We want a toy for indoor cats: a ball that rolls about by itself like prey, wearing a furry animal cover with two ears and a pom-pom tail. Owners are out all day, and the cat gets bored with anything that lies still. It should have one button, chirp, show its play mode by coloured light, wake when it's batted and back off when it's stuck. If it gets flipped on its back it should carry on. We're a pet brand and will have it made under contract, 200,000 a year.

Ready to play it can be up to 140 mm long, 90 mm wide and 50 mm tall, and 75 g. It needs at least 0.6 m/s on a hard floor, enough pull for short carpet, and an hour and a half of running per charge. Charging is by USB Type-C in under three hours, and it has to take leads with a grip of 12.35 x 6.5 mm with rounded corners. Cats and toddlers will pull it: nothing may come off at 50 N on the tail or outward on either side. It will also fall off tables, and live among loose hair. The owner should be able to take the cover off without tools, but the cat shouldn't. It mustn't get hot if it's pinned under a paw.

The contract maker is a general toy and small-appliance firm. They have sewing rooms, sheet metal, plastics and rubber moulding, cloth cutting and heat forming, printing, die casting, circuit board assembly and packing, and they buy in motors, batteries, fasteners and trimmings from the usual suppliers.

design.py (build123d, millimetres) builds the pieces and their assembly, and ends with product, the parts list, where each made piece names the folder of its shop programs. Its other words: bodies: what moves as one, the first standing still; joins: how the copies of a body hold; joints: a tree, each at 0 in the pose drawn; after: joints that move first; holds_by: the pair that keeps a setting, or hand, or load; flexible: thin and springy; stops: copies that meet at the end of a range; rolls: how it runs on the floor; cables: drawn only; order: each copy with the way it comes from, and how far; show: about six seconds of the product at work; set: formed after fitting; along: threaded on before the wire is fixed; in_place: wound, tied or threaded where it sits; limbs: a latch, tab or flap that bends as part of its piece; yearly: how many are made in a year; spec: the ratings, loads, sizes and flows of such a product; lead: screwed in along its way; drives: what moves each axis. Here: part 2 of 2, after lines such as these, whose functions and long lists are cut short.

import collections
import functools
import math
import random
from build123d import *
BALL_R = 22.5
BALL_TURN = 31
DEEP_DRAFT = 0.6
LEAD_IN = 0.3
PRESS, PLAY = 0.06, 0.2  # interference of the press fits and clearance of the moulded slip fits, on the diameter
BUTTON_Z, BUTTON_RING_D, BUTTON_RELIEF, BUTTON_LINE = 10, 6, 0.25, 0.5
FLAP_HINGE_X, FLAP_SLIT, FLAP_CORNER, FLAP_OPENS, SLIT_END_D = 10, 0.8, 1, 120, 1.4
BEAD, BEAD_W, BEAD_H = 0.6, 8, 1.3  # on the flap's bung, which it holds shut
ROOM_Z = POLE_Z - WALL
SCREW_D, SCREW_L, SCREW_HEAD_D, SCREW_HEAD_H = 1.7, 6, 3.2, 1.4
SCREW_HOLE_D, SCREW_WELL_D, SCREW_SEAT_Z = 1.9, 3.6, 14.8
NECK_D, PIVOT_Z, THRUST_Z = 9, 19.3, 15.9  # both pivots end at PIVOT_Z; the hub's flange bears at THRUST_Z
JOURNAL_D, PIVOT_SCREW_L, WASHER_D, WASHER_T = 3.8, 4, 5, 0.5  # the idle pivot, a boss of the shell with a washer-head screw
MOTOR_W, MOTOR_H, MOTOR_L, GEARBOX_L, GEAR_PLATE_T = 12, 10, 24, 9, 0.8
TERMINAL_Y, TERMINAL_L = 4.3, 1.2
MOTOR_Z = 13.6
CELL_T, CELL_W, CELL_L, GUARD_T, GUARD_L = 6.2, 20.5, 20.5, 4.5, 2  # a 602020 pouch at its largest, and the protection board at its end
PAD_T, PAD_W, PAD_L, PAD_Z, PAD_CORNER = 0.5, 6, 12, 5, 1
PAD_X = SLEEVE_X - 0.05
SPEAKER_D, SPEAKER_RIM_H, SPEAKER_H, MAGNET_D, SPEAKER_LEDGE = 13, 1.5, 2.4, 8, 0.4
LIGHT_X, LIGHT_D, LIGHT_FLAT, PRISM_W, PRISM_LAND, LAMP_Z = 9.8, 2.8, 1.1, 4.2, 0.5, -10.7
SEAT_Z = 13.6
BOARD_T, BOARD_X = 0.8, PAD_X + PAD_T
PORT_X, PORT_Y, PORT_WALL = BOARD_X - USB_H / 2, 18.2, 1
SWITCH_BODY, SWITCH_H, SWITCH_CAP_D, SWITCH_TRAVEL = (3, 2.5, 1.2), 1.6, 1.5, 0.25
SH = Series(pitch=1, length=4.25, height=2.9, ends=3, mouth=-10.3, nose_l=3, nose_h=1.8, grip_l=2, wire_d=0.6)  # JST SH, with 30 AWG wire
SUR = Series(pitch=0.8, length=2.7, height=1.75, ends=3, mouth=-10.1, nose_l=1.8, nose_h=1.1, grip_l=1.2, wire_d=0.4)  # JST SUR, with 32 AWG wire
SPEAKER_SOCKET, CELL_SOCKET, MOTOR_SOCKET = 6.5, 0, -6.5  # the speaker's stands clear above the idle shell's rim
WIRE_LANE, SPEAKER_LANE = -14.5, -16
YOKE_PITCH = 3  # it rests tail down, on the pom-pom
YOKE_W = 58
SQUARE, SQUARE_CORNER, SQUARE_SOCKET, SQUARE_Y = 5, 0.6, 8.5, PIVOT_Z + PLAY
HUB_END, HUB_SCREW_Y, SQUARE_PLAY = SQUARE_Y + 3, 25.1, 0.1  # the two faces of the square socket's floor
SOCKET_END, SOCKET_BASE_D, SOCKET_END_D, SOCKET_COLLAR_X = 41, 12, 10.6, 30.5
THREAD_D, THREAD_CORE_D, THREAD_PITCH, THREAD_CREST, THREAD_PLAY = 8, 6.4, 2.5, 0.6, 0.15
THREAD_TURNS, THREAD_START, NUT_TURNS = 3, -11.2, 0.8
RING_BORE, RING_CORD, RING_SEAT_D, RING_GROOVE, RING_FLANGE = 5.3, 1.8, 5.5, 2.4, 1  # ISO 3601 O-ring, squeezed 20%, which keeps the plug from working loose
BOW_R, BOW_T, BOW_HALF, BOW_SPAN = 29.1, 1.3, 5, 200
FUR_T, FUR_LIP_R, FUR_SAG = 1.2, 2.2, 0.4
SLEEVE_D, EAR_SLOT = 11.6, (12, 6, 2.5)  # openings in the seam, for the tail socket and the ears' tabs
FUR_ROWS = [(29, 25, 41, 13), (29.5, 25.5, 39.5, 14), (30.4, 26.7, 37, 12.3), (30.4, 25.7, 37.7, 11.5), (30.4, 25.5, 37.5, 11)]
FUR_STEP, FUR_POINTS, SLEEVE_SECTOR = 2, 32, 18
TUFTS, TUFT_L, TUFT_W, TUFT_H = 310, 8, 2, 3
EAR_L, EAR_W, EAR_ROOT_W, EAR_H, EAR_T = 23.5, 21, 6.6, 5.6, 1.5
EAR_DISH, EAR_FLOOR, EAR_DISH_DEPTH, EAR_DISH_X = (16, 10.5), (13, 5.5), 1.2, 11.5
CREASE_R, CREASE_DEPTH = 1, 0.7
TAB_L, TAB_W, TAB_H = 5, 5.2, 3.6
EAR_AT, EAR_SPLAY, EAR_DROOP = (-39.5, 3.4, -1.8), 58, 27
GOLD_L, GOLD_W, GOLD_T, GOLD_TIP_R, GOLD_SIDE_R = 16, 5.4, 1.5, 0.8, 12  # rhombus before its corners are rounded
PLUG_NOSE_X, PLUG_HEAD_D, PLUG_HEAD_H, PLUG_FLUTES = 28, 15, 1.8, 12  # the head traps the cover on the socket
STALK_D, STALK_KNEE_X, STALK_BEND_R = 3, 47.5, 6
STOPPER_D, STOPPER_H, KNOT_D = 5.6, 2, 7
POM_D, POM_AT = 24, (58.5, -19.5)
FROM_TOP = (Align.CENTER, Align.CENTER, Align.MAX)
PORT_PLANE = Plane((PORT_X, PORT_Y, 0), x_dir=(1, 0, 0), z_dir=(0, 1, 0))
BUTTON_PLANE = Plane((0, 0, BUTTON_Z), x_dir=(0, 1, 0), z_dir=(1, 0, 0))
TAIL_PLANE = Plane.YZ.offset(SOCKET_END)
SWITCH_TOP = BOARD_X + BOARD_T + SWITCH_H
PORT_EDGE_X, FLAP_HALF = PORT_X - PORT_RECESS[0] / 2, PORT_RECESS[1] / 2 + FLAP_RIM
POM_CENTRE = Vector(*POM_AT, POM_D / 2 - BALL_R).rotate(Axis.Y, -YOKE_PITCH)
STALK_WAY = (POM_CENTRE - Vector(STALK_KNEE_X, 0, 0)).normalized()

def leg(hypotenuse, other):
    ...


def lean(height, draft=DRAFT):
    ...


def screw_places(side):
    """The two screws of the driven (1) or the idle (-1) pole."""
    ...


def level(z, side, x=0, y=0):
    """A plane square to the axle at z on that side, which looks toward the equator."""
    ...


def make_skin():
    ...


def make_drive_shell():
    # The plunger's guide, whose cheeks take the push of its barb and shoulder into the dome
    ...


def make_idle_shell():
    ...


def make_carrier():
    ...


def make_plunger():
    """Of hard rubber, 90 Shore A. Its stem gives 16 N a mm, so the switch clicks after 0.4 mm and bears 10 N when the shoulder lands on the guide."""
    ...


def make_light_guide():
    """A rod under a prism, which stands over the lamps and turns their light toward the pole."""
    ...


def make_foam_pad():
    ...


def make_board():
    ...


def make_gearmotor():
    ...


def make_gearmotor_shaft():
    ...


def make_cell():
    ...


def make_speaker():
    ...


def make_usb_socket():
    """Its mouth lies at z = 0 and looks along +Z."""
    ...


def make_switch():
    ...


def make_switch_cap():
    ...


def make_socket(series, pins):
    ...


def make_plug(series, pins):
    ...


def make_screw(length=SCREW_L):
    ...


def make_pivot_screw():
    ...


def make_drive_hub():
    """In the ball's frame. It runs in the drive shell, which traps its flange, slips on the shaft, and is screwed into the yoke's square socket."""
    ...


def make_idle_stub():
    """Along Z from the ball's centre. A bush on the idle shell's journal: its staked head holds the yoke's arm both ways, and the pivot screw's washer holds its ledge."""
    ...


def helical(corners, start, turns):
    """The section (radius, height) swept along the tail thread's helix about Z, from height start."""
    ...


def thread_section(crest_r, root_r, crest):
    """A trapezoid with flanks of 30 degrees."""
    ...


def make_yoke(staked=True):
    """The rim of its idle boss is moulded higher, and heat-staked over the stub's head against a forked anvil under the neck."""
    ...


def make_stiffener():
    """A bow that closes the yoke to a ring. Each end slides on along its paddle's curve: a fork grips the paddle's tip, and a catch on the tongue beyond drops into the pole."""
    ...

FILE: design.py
@functools.cache
def fur_sections():
    """For each step round the band, the (radius, height) points of its section from the outer seam over the top to the lining, with their normals."""
    masters = []
    for lining, lip, outer, high in FUR_ROWS:
        roll = [Vector(lip + FUR_LIP_R, high - FUR_LIP_R) + Vector(FUR_LIP_R, 0).rotate(Axis.Z, turn) for turn in (110, 170, 225)]
        line = Edge.make_spline([(outer, 0), (outer - 0.3, 0.4 * high), (outer - 1.8, 0.82 * high), ((outer + lip) / 2, high + 0.2), *roll,
                                 (lining - 0.6, BOW_HALF + 0.4), (lining, BOW_HALF / 2), (lining, 0)], tangents=[(0, 1), (0, -1)])
        masters.append([(line @ (k / FUR_POINTS), line % (k / FUR_POINTS)) for k in range(FUR_POINTS + 1)])

    # Tufts lie from the seam toward the lip, swept a little toward the ears. Those on the seam go on in the other panel.
    span, mean_r, pile_share, dice, tufts = 38, 35, 0.7, random.Random(1), []
    for k in range(TUFTS):
        angle, along, high = k * 137.5 + dice.uniform(-2, 2), (k + 0.5) / TUFTS * pile_share * span, TUFT_H * dice.uniform(0.5, 1)
        lay = math.radians(dice.uniform(-20, 20) + 18 * math.sin(math.radians(angle)) * min(along / TUFT_L, 1))
        tufts += [(angle, along, lay, high), (-angle, -along, lay + math.pi, high)]

    def pile(angle, along):
        highest = 0
        for at_angle, at, lay, high in tufts:
            aside, ahead = math.radians((angle - at_angle + 180) % 360 - 180) * mean_r, along - at
            if abs(aside) < TUFT_L and abs(ahead) < TUFT_L:
                length, width = ahead * math.cos(lay) + aside * math.sin(lay), aside * math.cos(lay) - ahead * math.sin(lay)
                highest = max(highest, high * (1 - math.hypot(length / (TUFT_L if length < 0 else TUFT_L / 2), width / TUFT_W)))
        return highest

    def share(angle, along):
        """The pile ends at the lining, and lies flat round the tail's sleeve and the ears' roots."""
        from_tail = math.radians(min(angle, 360 - angle)) * mean_r
        ramps = ((pile_share - along / span) * 4, (math.hypot(from_tail, along) - SOCKET_BASE_D / 2 - 1) / 3,
                 (math.hypot((math.pi * mean_r - from_tail) / 2, along) - EAR_SLOT[1] / 2 - 1) / 3)
        return math.prod(min(max(ramp, 0), 1) for ramp in ramps)

    angles, stations = range(0, 360, FUR_STEP), [span * k / FUR_POINTS for k in range(FUR_POINTS + 1)]
    heights = {angle: [pile(angle, along) * share(angle, along) for along in stations] for angle in angles}
    for _ in range(4):  # the cloth bridges narrow partings between tufts
        heights = {angle: [max(high, (left + right) / 2 - FUR_SAG) for left, high, right in zip(*[heights[(angle + step) % 360] for step in (-FUR_STEP, 0, FUR_STEP)])]
                   for angle in angles}

    sections = {}
    for angle in angles:
        from_tail = min(angle, 360 - angle)
        row = min(from_tail // 45, len(FUR_ROWS) - 2)
        blend = (1 - math.cos(math.pi * (from_tail / 45 - row))) / 2
        sections[angle] = []
        for high, (p, u), (q, v) in zip(heights[angle], masters[row], masters[row + 1]):
            way = (u + (v - u) * blend).normalized()
            normal = Vector(way.Y, -way.X)
            sections[angle].append((p + (q - p) * blend + normal * high, normal))
    return sections


def fur_line(angle, depth):
    """The band's section at that angle, so far under its face."""
    points = [p - normal * depth for p, normal in fur_sections()[angle % 360]]
    return Edge.make_spline([Vector(p.X, 0, p.Y * (0 < k < FUR_POINTS)).rotate(Axis.Z, angle) for k, p in enumerate(points)], parameters=list(range(FUR_POINTS + 1)))


def seam_opening(turn, grow):
    """The tail's (0) or the ears' (180) opening through the band, so much larger all round."""
    with BuildPart() as opening:
        with BuildSketch(Plane.YZ.rotated((0, 0, turn)).offset(BALL_R)):
            if turn:
                RectangleRounded(EAR_SLOT[0] + 2 * grow, EAR_SLOT[1] + 2 * grow, EAR_SLOT[2] + grow)
            else:
                Circle(SLEEVE_D / 2 + grow)
        extrude(amount=BALL_R)
    return opening.part


def fur_steps(start, end):
    return range(start, end + 1, FUR_STEP)


def make_fur_panel():
    """The upper half of the band; the same panel, turned over, is the lower one. The two are overcast edge to edge, as fur is, so only the openings have a turning."""
    def cloth(angle):
        face, back = fur_line(angle, 0), fur_line(angle, FUR_T)
        return Face(Wire([face, Edge.make_line(face @ 1, back @ 1), back, Edge.make_line(back @ 0, face @ 0)]))

    def filled(angle):
        line = fur_line(angle, FUR_T / 2)
        return Face(Wire([line, Edge.make_line(line @ 1, line @ 0)]))

    sectors = []
    for turn in (0, 180):
        steps = fur_steps(turn - SLEEVE_SECTOR, turn + SLEEVE_SECTOR)
        with BuildPart() as turning:
            loft([filled(a) for a in steps[1:-1]], ruled=True, clean=False)
            add(seam_opening(turn, FUR_T), mode=Mode.INTERSECT, clean=False)
        with BuildPart() as sector:
            loft([cloth(a) for a in steps], ruled=True, clean=False)
            add(turning, clean=False)
            add(seam_opening(turn, 0), mode=Mode.SUBTRACT, clean=False)
        sectors.append(sector.part)
    with BuildPart() as panel:
        add(sectors, clean=False)
        for turn in (0, 180):
            loft([cloth(a) for a in fur_steps(turn + SLEEVE_SECTOR, turn + 180 - SLEEVE_SECTOR)], ruled=True, clean=False)
    return panel.part


def ear_cushion(inset):
    """The upper half of the near ear, along X, or the room so far inside it. It is dished where the stitching of its centre draws the plies together."""
    tip_r, root_r, centre = EAR_W / 2 - inset, EAR_ROOT_W / 2 - inset, EAR_L - EAR_W / 2
    flare = math.asin((tip_r - root_r) / centre)
    with BuildPart() as tab:  # it runs toward the ball, and is caught in the band's seam
        with BuildSketch():
            end = Vector(-TAB_L, 0).rotate(Axis.Z, -EAR_SPLAY)
            SlotCenterPoint(end / 2, end, TAB_W - 2 * inset)
        extrude(amount=TAB_H / 2 - inset, both=True)
        fillet(tab.edges().filter_by(Plane.XY), TAB_H / 2 - inset - 0.1)
    with BuildPart() as cushion:
        with BuildSketch():
            with BuildLine():
                for side in (1, -1):
                    Line(*[(x - r * math.sin(flare), side * r * math.cos(flare)) for x, r in ((0, root_r), (centre, tip_r))])
                CenterArc((centre, 0), tip_r, -90 - math.degrees(flare), 180 + 2 * math.degrees(flare))
                CenterArc((0, 0), root_r, 90 + math.degrees(flare), 180 - 2 * math.degrees(flare))
            make_face()
        extrude(amount=EAR_H / 2 - inset, both=True)
        fillet(cushion.edges().filter_by(Plane.XY), EAR_H / 2 - inset - 0.1)
        add(tab)
        split(bisect_by=Plane.XY)
        for z, (long, wide), grow in ((EAR_H / 2 + 0.1, EAR_DISH, 0.4), (EAR_H / 2 - EAR_DISH_DEPTH, EAR_FLOOR, 0.2)):
            with BuildSketch(Plane.XY.offset(z - inset)):
                with Locations((EAR_DISH_X, 0)):
                    Ellipse(long / 2 + grow * inset, wide / 2 + grow * inset)
        loft(mode=Mode.SUBTRACT)
        # The crease from the root to the dish
        with Locations((0, 0, EAR_H / 2 + CREASE_R - CREASE_DEPTH)):
            Cylinder(CREASE_R + inset, 2 * EAR_DISH_X, rotation=(0, 90, 0), mode=Mode.SUBTRACT)
    return cushion.part


def make_ear():
    """One of an ear's two plies of foam-backed plush, which are overcast edge to edge."""
    with BuildPart() as ply:
        add(ear_cushion(0))
        add(ear_cushion(EAR_T), mode=Mode.SUBTRACT)
    return ply.part


def make_mirrored_ear():
    """The other ply: the near ear's back and the far one's face."""
    with BuildPart() as ply:
        add(mirror(make_ear(), Plane.XZ, mode=Mode.PRIVATE))
    return ply.part


GOLD_OUTLINE = [(GOLD_L / 2, 0, GOLD_TIP_R), (0, GOLD_W / 2, GOLD_SIDE_R), (-GOLD_L / 2, 0, GOLD_TIP_R), (0, -GOLD_W / 2, GOLD_SIDE_R)]


def make_ear_centre():
    with BuildPart() as patch:
        with BuildSketch() as outline:
            Polygon(*[corner[:2] for corner in GOLD_OUTLINE])
            for x, y, radius in GOLD_OUTLINE:
                fillet(outline.vertices().sort_by_distance((x, y, 0))[0], radius)
        extrude(amount=GOLD_T)
    return patch.part


# Tail

def make_tail_plug():
    """Along Z, with the face that bears on the socket at z = 0"""
    core_r, tip = THREAD_CORE_D / 2, PLUG_NOSE_X - SOCKET_END
    with BuildPart() as plug:
        with BuildSketch():
            Circle(PLUG_HEAD_D / 2)
            with PolarLocations(PLUG_HEAD_D / 2 + 0.5, PLUG_FLUTES, 180 / PLUG_FLUTES):
                Circle(1, mode=Mode.SUBTRACT)
        extrude(amount=PLUG_HEAD_H)
        with BuildSketch(Plane.XZ):
            Polygon((SOCKET_END_D / 2, 0), (PLUG_HEAD_D / 2, 0), (PLUG_HEAD_D / 2, LEAD_IN))
        revolve(axis=Axis.Z, mode=Mode.SUBTRACT)
        with BuildSketch(Plane.XZ):
            Polygon((0, 0), (RING_SEAT_D / 2, 0), (RING_SEAT_D / 2, -RING_GROOVE), (THREAD_D / 2 + 0.05, -RING_GROOVE), (THREAD_D / 2 + 0.05, -RING_GROOVE - RING_FLANGE),
                    (core_r, -RING_GROOVE - RING_FLANGE - LEAD_IN), (core_r, tip + 2 * LEAD_IN), (core_r - 2 * LEAD_IN, tip), (0, tip))
        revolve(axis=Axis.Z)
        add([helical(thread_section(THREAD_D / 2, core_r - 0.2, THREAD_CREST), THREAD_START + k * THREAD_PITCH, 1) for k in range(THREAD_TURNS)])
        with BuildSketch(Plane.XZ):
            bore = STALK_D / 2 + 0.03
            Polygon((0, tip), (bore, tip), (bore + lean(PLUG_HEAD_H - tip, DEEP_DRAFT), PLUG_HEAD_H), (0, PLUG_HEAD_H))
        revolve(axis=Axis.Z, mode=Mode.SUBTRACT)
    return plug.part


def make_lock_ring():
    with BuildPart() as ring:
        Torus((RING_BORE + RING_CORD) / 2, RING_CORD / 2)
    return ring.part


def make_tail_stalk():
    with BuildPart() as stalk:
        with BuildLine():
            FilletPolyline((PLUG_NOSE_X, 0, 0), (STALK_KNEE_X, 0, 0), POM_CENTRE, radius=STALK_BEND_R)
        with BuildSketch(Plane.YZ.offset(PLUG_NOSE_X)):
            Circle(STALK_D / 2)
        sweep()
        # One end is melted to a stopper behind the plug, the other knotted
        with Locations(Plane.YZ.offset(PLUG_NOSE_X)):
            Cylinder(STOPPER_D / 2, STOPPER_H, align=FROM_TOP)
        fillet(stalk.edges().sort_by(Axis.X)[0], STOPPER_H / 2)
        with Locations(POM_CENTRE):
            Sphere(KNOT_D / 2)
    return stalk.part


def make_pom_pom():
    """The twine that binds its fibres is tied round the stalk, behind the knot."""
    with BuildPart() as pom:
        Sphere(POM_D / 2)
        Sphere(KNOT_D / 2 + 0.03, mode=Mode.SUBTRACT)
        Cylinder(STALK_D / 2 + 0.03, POM_D / 2, align=FROM_TOP, mode=Mode.SUBTRACT)
    return pom.part


YOKE = Location((0, 0, BALL_R), (0, YOKE_PITCH, 0))
AXLE = YOKE * Rotation(90, 0, 0)
BALL = Location((0, 0, BALL_R), (90, 0, 180 - BALL_TURN))
BOARD = BALL * Plane((BOARD_X, 0, 0), x_dir=(0, 1, 0), z_dir=(1, 0, 0)).location
BOARD_TOP = BOARD * Location((0, 0, BOARD_T))
CELL_SIDE, BOARD_SIDE = (BALL * Plane((side * PAD_X, 0, 0), x_dir=(0, 0, 1), z_dir=(side, 0, 0)).location for side in (-1, 1))
NEAR_EAR, FAR_EAR = (YOKE * Location((EAR_AT[0], -side * EAR_AT[1], EAR_AT[2]), (0, -EAR_DROOP, 0)) * Rotation(0, 0, 180 + side * EAR_SPLAY) for side in (1, -1))
TURNED_OVER = Rotation(180, 0, 0)

if __name__ == "__main__":
    screw, pad, panel, centre = make_screw(), make_foam_pad(), make_fur_panel(), make_ear_centre()
    ply, other_ply = make_ear(), make_mirrored_ear()
    assembly = Compound(children=[
        YOKE * make_yoke(),  # Yoke-1
        AXLE * make_drive_hub(),  # Drive hub-1
        YOKE * Rotation(-90, 0, 0) * make_idle_stub(),  # Idle stub-1
        AXLE * Location((0, 0, MOTOR_Z)) * make_gearmotor_shaft(),  # Gearmotor shaft-1
        BALL * make_skin(),  # Skin-1
        BALL * make_drive_shell(),  # Drive shell-1
        BALL * make_idle_shell(),  # Idle shell-1
        BALL * make_carrier(),  # Carrier-1
        BALL * Location((0, 0, MOTOR_Z)) * make_gearmotor(),  # Gearmotor-1
        *[BALL * level(SCREW_SEAT_Z, side, x, y).reverse().location * screw for side in (1, -1) for x, y in screw_places(side)],  # Screw
        AXLE * Location((0, 0, HUB_SCREW_Y)) * screw,  # Screw-5
        BALL * level(PIVOT_Z, -1).reverse().location * make_pivot_screw(),  # Pivot screw-1
        *[face * Location((z, 0, 0)) * pad for face in (CELL_SIDE, BOARD_SIDE) for z in (PAD_Z, -PAD_Z)],  # Foam pad
        CELL_SIDE * Location((0, 0, PAD_T)) * make_cell(),  # Cell-1
        BALL * Location((0, 0, SPEAKER_LEDGE - ROOM_Z)) * make_speaker(),  # Speaker-1
        BALL * Location((LIGHT_X, 0, -SEAT_Z)) * make_light_guide(),  # Light guide-1
        BOARD * make_board(),  # Board-1
        BALL * PORT_PLANE.location * make_usb_socket(),  # USB socket-1
        BOARD_TOP * Location((0, BUTTON_Z)) * make_switch(),  # Switch-1
        BOARD_TOP * Location((0, BUTTON_Z)) * make_switch_cap(),  # Switch cap-1
        BALL * BUTTON_PLANE.offset(SWITCH_TOP).location * make_plunger(),  # Plunger-1
        BOARD_TOP * Location((SH.mouth, CELL_SOCKET)) * make_socket(SH, 3),  # Cell socket-1
        BOARD_TOP * Location((SH.mouth, CELL_SOCKET)) * make_plug(SH, 3),  # Cell plug-1
        BOARD_TOP * Location((SH.mouth, MOTOR_SOCKET)) * make_socket(SH, 2),  # Lead socket-1
        BOARD_TOP * Location((SH.mouth, MOTOR_SOCKET)) * make_plug(SH, 2),  # Lead plug-1
        BOARD_TOP * Location((SUR.mouth, SPEAKER_SOCKET)) * make_socket(SUR, 2),  # Speaker socket-1
        BOARD_TOP * Location((SUR.mouth, SPEAKER_SOCKET)) * make_plug(SUR, 2),  # Speaker plug-1
        YOKE * make_stiffener(),  # Stiffener-1
        *[place * panel for place in (YOKE, YOKE * TURNED_OVER)],  # Fur panel
        *[place * ply for place in (NEAR_EAR, FAR_EAR * TURNED_OVER)],  # Ear
        *[place * other_ply for place in (NEAR_EAR * TURNED_OVER, FAR_EAR)],  # Mirrored ear
        *[place * Location((EAR_DISH_X, 0, EAR_H / 2 - EAR_DISH_DEPTH)) * centre for place in (NEAR_EAR, FAR_EAR)],  # Ear centre
        YOKE * TAIL_PLANE.location * make_tail_plug(),  # Tail plug-1
        YOKE * TAIL_PLANE.offset(-RING_GROOVE / 2).location * make_lock_ring(),  # Lock ring-1
        YOKE * make_tail_stalk(),  # Tail stalk-1
        YOKE * Plane(POM_CENTRE, z_dir=STALK_WAY).location * make_pom_pom(),  # Pom-pom-1
    ])


def at(x, y, z):
    """A point of the ball's frame in the product's."""
    return list((BALL * Location((x, y, z))).position)


def way(x, y, z):
    """A direction of the ball's frame in the product's."""
    return list(Vector(at(x, y, z)) - BALL.position)


def yoke_way(x, y, z):
    """A direction of the yoke's frame in the product's."""
    return list(Vector(x, y, z).rotate(Axis.Y, YOKE_PITCH))


def lead(series, socket_z, pins, pin, lane, *route):
    """One wire of a lead: out of its plug, round the board's edge and along the route of (point, direction) pairs."""
    x, y, z = BOARD_X + BOARD_T + series.height / 2, series.mouth - series.grip_l, socket_z + (pin - (pins - 1) / 2) * series.pitch
    stations = [((x, y, z), (0, -1, 0)), ((x + lane - y, lane, z), (-1, 0, 0)), *route]
    return {"d": series.wire_d, "through": [["ball", at(*point), way(*heading)] for point, heading in stations]}


# Each lead has a bight, so that its plug can be drawn back 5 mm from the socket.
GUARD_X, GUARD_Y = -PAD_X - PAD_T - GUARD_T / 2, -CELL_L / 2 - GUARD_L
TERMINAL_Z, SPEAKER_PAD_Z = MOTOR_Z - MOTOR_L - 0.8, SPEAKER_LEDGE + SPEAKER_RIM_H - ROOM_Z + SUR.wire_d / 2
CELL_WIRES = [lead(SH, CELL_SOCKET, 3, pin, WIRE_LANE, ((0, WIRE_LANE + 0.8, z + 7), (-1, 0, 0)), ((GUARD_X + 2.2, WIRE_LANE, z), (-1, 0, 0)), ((GUARD_X, GUARD_Y, z), (0, 1, 0)))
              for pin, z in enumerate((CELL_SOCKET - SH.pitch, CELL_SOCKET, CELL_SOCKET + SH.pitch))]
MOTOR_WIRES = [lead(SH, MOTOR_SOCKET, 2, 0, WIRE_LANE, ((1, -13.6, -6), (-1, 0.2, 0)), ((-1.2, -11.5, -9), (0, 0.7, -1)), ((-0.4, -8, TERMINAL_Z), (0.2, 1, 0)),
                    ((-0.4, -TERMINAL_Y - 0.15, TERMINAL_Z), (0, 1, 0))),
               lead(SH, MOTOR_SOCKET, 2, 1, WIRE_LANE, ((0.5, -13.6, -5), (-1, 0.2, 0)), ((-2.2, -11.5, -9), (-0.1, 0.7, -1)), ((-2.6, -8, TERMINAL_Z), (-0.2, 1, 0)),
                    ((-3.4, 1, TERMINAL_Z), (0, 1, 0)), ((-0.75, TERMINAL_Y, TERMINAL_Z), (1, 0, 0)))]
SPEAKER_WIRES = [lead(SUR, SPEAKER_SOCKET, 2, pin, SPEAKER_LANE, ((x, SPEAKER_LANE - 0.5, 1), (0, 0, -1)), ((x, -15.3, -7), (0, 0.4, -1)), ((x, -10, -12.2), (0, 1, -0.4)),
                      ((x, y, SPEAKER_PAD_Z), (0, 1, 0))) for pin, (x, y) in enumerate(((-2.8, -4.8), (-4.2, -3.5)))]

GEARMOTOR = "N20 gear motor 3.7 V, 30:1, 500 rpm, 0.5 A and 15 mN m at stall, 5 mm D-shaft"
SWITCH = "tactile switch 3 x 2.5 x 1.6, 1.6 N, 50 mA"
BOARD_PARTS = ["USB socket-1", "Cell socket-1", "Lead socket-1", "Speaker socket-1"]
PLUGS = ["Cell plug-1", "Lead plug-1", "Speaker plug-1"]
YOKE_SHIFT = HUB_END - SQUARE_Y + 0.1
EARS = {"near ear": ("Mirrored ear-1", "Ear-1", "Ear centre-1"), "far ear": ("Ear-2", "Mirrored ear-2", "Ear centre-2")}  # back, face and centre

product = {
    "name": "Self-rolling cat ball with fur cover",
    "yearly": 200000,
    "pieces": {
        "Skin": {"folder": "skin", "material": "silicone", "finish": "#d92626 rubber"},
        "Drive shell": {"folder": "drive_shell", "material": "ABS", "finish": "black plastic"},
        "Idle shell": {"folder": "idle_shell", "material": "ABS", "finish": "black plastic"},
        "Carrier": {"folder": "carrier", "material": "ABS", "finish": "#d8d8d2 plastic"},
        "Plunger": {"folder": "plunger", "material": "TPU", "finish": "#d8d8d2 rubber"},
        "Light guide": {"folder": "light_guide", "material": "PC", "finish": "clear"},
        "Foam pad": {"folder": "foam_pad", "material": "foam", "finish": "dark grey foam"},
        "Board": {"folder": "board", "material": "FR4", "finish": "green plastic"},
        "Yoke": {"folder": "yoke", "material": "PC", "finish": "clear", "set": True},
        "Drive hub": {"folder": "drive_hub", "material": "acetal (POM)", "finish": "black plastic"},
        "Idle stub": {"folder": "idle_stub", "material": "acetal (POM)", "finish": "black plastic"},
        "Stiffener": {"folder": "stiffener", "material": "PC", "finish": "clear", "flexible": True},
        "Fur panel": {"folder": "fur_panel", "material": "fabric", "finish": "#b08575 fabric"},
        "Ear": {"folder": "ear", "material": "fabric", "finish": "#f3e6d3 fabric"},
        "Mirrored ear": {"folder": "mirrored_ear", "material": "fabric", "finish": "#f3e6d3 fabric"},
        "Ear centre": {"folder": "ear_centre", "material": "fabric", "finish": "#d19a2e fabric"},
        "Tail plug": {"folder": "tail_plug", "material": "PC", "finish": "black plastic"},
        "Lock ring": {"bought": "ORING 5.3x1.8"},
        "Tail stalk": {"bought": "polyurethane-coated nylon cord 3 mm, cut to length and knotted", "material": "PA6", "finish": "black plastic", "grams": 0.4},
        "Pom-pom": {"bought": "polyester pom-pom 24 mm", "material": "fabric", "finish": "#ffc60a fabric", "grams": 1},
        "Gearmotor": {"bought": GEARMOTOR, "material": "steel", "finish": "zinc steel", "grams": 9.2},
        "Gearmotor shaft": {"bought": GEARMOTOR, "material": "steel", "finish": "steel", "grams": 0.8},
        "Cell": {"bought": "lithium polymer cell 602020, 3.7 V 200 mAh, 3C (0.6 A) steady and 5C (1 A) peak, with protection circuit and NTC thermistor", "finish": "aluminium", "grams": 4.8},
        "Speaker": {"bought": "speaker 13 mm 32 ohm 0.5 W", "finish": "zinc steel", "grams": 1},
        "USB socket": {"bought": "USB Type-C socket, 6 pins, 5 V 3 A", "finish": "steel", "grams": 0.6},
        "Switch": {"bought": SWITCH, "finish": "steel", "grams": 0.03},
        "Switch cap": {"bought": SWITCH, "finish": "black plastic", "grams": 0.01},
        "Cell socket": {"bought": "JST SH socket, 3 pins, 1 A", "finish": "#efe8d6 plastic", "grams": 0.08},
        "Cell plug": {"bought": "JST SH plug, 3 pins, 1 A", "finish": "white plastic", "grams": 0.05},
        "Lead socket": {"bought": "JST SH socket, 2 pins, 1 A", "finish": "#efe8d6 plastic", "grams": 0.06},
        "Lead plug": {"bought": "JST SH plug, 2 pins, 1 A", "finish": "white plastic", "grams": 0.04},
        "Speaker socket": {"bought": "JST SUR socket, 2 pins, 0.5 A", "finish": "#efe8d6 plastic", "grams": 0.02},
        "Speaker plug": {"bought": "JST SUR plug, 2 pins, 0.5 A", "finish": "white plastic", "grams": 0.01},
        "Screw": {"bought": "TAPPING 1.7x6"},
        "Pivot screw": {"bought": "washer-head tapping screw 1.7 x 4, washer 5 mm, cross recess", "material": "steel", "finish": "zinc steel", "grams": 0.18,
                        "threads": [{"male": True, "d": SCREW_D, "pitch": -0.7, "from": [0, 0, 0], "to": [0, 0, -PIVOT_SCREW_L]}]},
    },
    "bodies": {
        "yoke": ["Yoke-1", "Drive hub-1", "Idle stub-1", "Gearmotor shaft-1", "Screw-5"],
        "ball": ["Skin-1", "Drive shell-1", "Idle shell-1", "Carrier-1", "Gearmotor-1", "Cell-1", "Speaker-1", "Light guide-1", "Board-1", "Switch-1", "Pivot screw-1",
                 *BOARD_PARTS, *PLUGS, *[f"{name}-{k}" for name in ("Screw", "Foam pad") for k in (1, 2, 3, 4)]],
        "button": ["Plunger-1", "Switch cap-1"],
    },
    # Both arms of the yoke are tied to the ball by screws: one into the trapped hub, one through the stub into the idle shell.
    "joins": [
        ["Gearmotor-1", "Carrier-1", "press"], ["Idle stub-1", "Yoke-1", "press"], ["Yoke-1", "Idle stub-1", "stake"],
        ["Light guide-1", "Idle shell-1", "glue"], ["Speaker-1", "Idle shell-1", "glue"],
        *[[f"Foam pad-{k}", other, "glue"] for k, part in enumerate(("Cell-1", "Cell-1", "Board-1", "Board-1"), 1) for other in ("Carrier-1", part)],
        *[[part, "Board-1", "solder"] for part in ("Switch-1", *BOARD_PARTS)],
        # The plugs hold by their contacts' springs and friction ribs
        *[[plug_copy, socket_copy, "press"] for plug_copy, socket_copy in zip(PLUGS, BOARD_PARTS[1:])],
        ["Stiffener-1", "Yoke-1", "snap"], ["Stiffener-1", "Idle stub-1", "snap"], ["Fur panel-1", "Fur panel-2", "sew"],
        *[[f"Fur panel-{k}", "Stiffener-1", "sew"] for k in (1, 2)],
        *[[*pair, "sew"] for back, face, gold in EARS.values() for pair in ((back, face), (gold, face), (face, "Fur panel-1"), (back, "Fur panel-2"))],
        ["Lock ring-1", "Tail plug-1", "press"], ["Lock ring-1", "Yoke-1", "press"],
        ["Tail stalk-1", "Tail plug-1", "glue"], ["Pom-pom-1", "Tail stalk-1", "tie"], ["Pom-pom-1", "Tail stalk-1", "glue"],
    ],
    "joints": [
        {"name": "drive", "type": "hinge", "on": "yoke", "moves": "ball", "at": [0, 0, BALL_R], "axis": [0, -1, 0]},
        {"name": "button", "type": "slide", "on": "ball", "moves": "button", "at": at(SWITCH_TOP, 0, BUTTON_Z), "axis": way(-1, 0, 0), "range": [0, SWITCH_TRAVEL],
         "holds_by": ["Switch cap-1", "Switch-1"]},
    ],
    "stops": [{"joint": "button", "at": 0, "between": ["Plunger-1", "Skin-1"]}, {"joint": "button", "at": SWITCH_TRAVEL, "between": ["Switch cap-1", "Switch-1"]}],
    "limbs": [{"name": "flap", "of": "Skin-1", "box": [[PORT_EDGE_X - BEAD - 0.05, PORT_Y - 3, -FLAP_HALF - PLAY], [FLAP_HINGE_X, BALL_R + 1, FLAP_HALF + PLAY]],
               "at": at(FLAP_HINGE_X, leg(BALL_R, FLAP_HINGE_X), 0), "axis": way(0, 0, -1), "range": [0, FLAP_OPENS], "after": {"drive": -90 - BALL_TURN}}],
    # The peak is what the motor gives behind the resistance of cell, bridge and shunt.
    "drives": [{"joint": "drive", "by": ["Gearmotor-1", "Gearmotor shaft-1"], "rated": 0.004, "peak": 0.013, "speed": 2400, "brake": False}],
    "rolls": {"along": [-1, 0, 0], "wheels": [["drive", "Skin-1"]], "driven_by": "drive"},

    # VBUS: 5 V, 0.1 A, from the USB socket to the TP4056 charger, which stops outside 0 to 44 C at the cell's thermistor; its status pins lock the motor out.
    # VBAT: 3.7 V, 0.6 A with the motor stalled and the speaker on, from the protected cell by its 3-wire lead (plus, minus, thermistor).
    # Motor: 0.1 A running, 0.45 A stalled, from the DRV8837 bridge (1.8 A), which shorts it before it reverses, by a 2-wire lead; no brake or encoder.
    # Stall: the ATtiny817 reads a 0.22 ohm shunt under the bridge. Over 0.25 A for 0.3 s it reverses; after three such tries it rests for 10 s, so a pinned toy takes 0.14 W.
    # Heat: it also feeds and reads the cell's thermistor in play, and stops the motor above 50 C; its watchdog puts the bridge to sleep.
    # Speaker: 0.12 A, from the sound chip's transistor by a 2-wire lead of 32 AWG, whose smaller plug can't be swapped with the motor's.
    # Button, vibration switch and three lamps are on the board, at the controller's pins; a long press puts the bridge to sleep.
    # The other wires are 30 AWG. All turn with the ball, so none crosses the joint. The dab of glue that relieves each soldered end isn't drawn
    "cables": [{**wire, "finish": f"{colour} plastic"}
               for colour, wire in zip(("white", "black", "red", "red", "black", "blue", "yellow"), CELL_WIRES + MOTOR_WIRES + SPEAKER_WIRES)],
    "order": [
        {"put": ["Idle shell-1"]},
        {"put": ["Speaker-1"], "from": way(0, 0, 1), "travel": 20},
        {"put": ["Light guide-1"], "from": way(0, 0, 1), "travel": 20},
        {"group": "electronics", "steps": [
            {"put": ["Board-1"]},
            {"put": ["USB socket-1"], "from": way(-1, 0, 0), "travel": 5},
            {"put": BOARD_PARTS[1:], "from": way(1, 0, 0), "travel": 5},
            {"put": ["Switch-1", "Switch cap-1"], "from": way(1, 0, 0), "travel": 5}]},
        # Motor and cell are plugged in on the bench, with the board already taped to the carrier.
        {"group": "core", "steps": [
            {"put": ["Carrier-1"]},
            {"put": ["Gearmotor-1", "Gearmotor shaft-1"], "from": way(0, 0, 1), "travel": 25},
            {"put": ["Foam pad-1", "Foam pad-2"], "from": way(-1, 0, 0), "travel": 5},
            {"put": ["Cell-1"], "from": way(-1, 0, 0), "travel": 5},
            {"put": ["Foam pad-3", "Foam pad-4"], "from": way(1, 0, 0), "travel": 5},
            {"put": ["@electronics"], "from": way(1, 0, 0), "travel": 10},
            {"put": ["Lead plug-1"], "from": way(0, -1, 0), "travel": 5},
            {"put": ["Cell plug-1"], "from": way(0, -1, 0), "travel": 5}]},
        {"put": ["@core"], "from": way(0, 0, 1), "travel": 20},
        {"put": ["Screw-3", "Screw-4"], "from": way(0, 0, -1), "travel": 10},
        {"put": ["Speaker plug-1"], "from": way(0, -1, 0), "travel": 5},  # above the rim
        {"put": ["Drive hub-1"], "from": way(0, 0, 1), "travel": 10},
        {"put": ["Drive shell-1"], "from": way(0, 0, 1), "travel": 30},
        {"put": ["Screw-1", "Screw-2"], "from": way(0, 0, 1), "travel": 10},
        {"put": ["Plunger-1"], "from": way(1, 0, 0), "travel": 15},
        {"put": ["Skin-1"], "from": way(0, 0, 1), "travel": 40},  # spread by one pole opening and drawn down the keys
        {"put": ["Yoke-1"], "path": [[0, -YOKE_SHIFT, 0], yoke_way(7, 0, 0), [0, YOKE_SHIFT / 2, 0], yoke_way(35, 0, 0)]},
        {"put": ["Screw-5"], "from": [0, -1, 0], "travel": 12},
        {"put": ["Idle stub-1"], "from": [0, 1, 0], "travel": 15},
        {"put": ["Pivot screw-1"], "from": [0, 1, 0], "travel": 15},
        *[{"group": ear, "steps": [{"put": [back]}, *[{"put": [layer], "from": [0, 0, 1], "travel": 10} for layer in layers]]} for ear, (back, *layers) in EARS.items()],
        {"group": "cover", "steps": [
            {"put": ["Fur panel-2"]},
            {"put": ["@near ear"], "from": yoke_way(0, 0, 1), "travel": 25},
            {"put": ["@far ear"], "from": yoke_way(0, 0, 1), "travel": 25},
            {"put": ["Stiffener-1"], "from": yoke_way(0, 0, 1), "travel": 10},
            {"put": ["Fur panel-1"], "from": yoke_way(0, 0, 1), "travel": 20}]},
        {"put": ["@cover"], "in_place": "opened"},  # hung on the tail socket and stretched over the ball; then the bow is pushed home
        {"group": "tail", "steps": [
            {"put": ["Tail plug-1"]},
            {"put": ["Lock ring-1"], "in_place": "opened"},  # rolled over the thread
            {"put": ["Tail stalk-1"], "in_place": "threaded"},
            {"put": ["Pom-pom-1"], "from": yoke_way(*STALK_WAY), "travel": 18}]},  # its fibres part over the knot, and then its twine is tied
        {"put": ["@tail"], "from": yoke_way(1, 0, 0), "travel": 20, "lead": THREAD_PITCH, "at": [0, 0, BALL_R]},
    ],
    "show": [
        {"move": {"button": SWITCH_TRAVEL}, "seconds": 0.4},
        {"move": {"button": 0}, "light": True, "seconds": 0.3},
        {"move": {"drive": 450}, "seconds": 1.4},
        {"move": {"drive": 180}, "seconds": 1},
        {"move": {"drive": 630}, "seconds": 1},
        {"move": {"drive": -90 - BALL_TURN}, "seconds": 1.5},
        {"move": {"flap": FLAP_OPENS}, "seconds": 0.6},
    ],
    "spec": {"grams": 65, "volts": 3.7, "watts": 0.45, "run_hours": 1.5,
             "loads": [{"on": "Tail plug-1", "newtons": 50, "way": yoke_way(1, 0, 0)}, {"on": "Pom-pom-1", "newtons": 50, "way": yoke_way(*STALK_WAY)},
                       {"on": "Yoke-1", "newtons": 50, "way": [0, -1, 0], "at": [0, -YOKE_W / 2, BALL_R]}]},
}
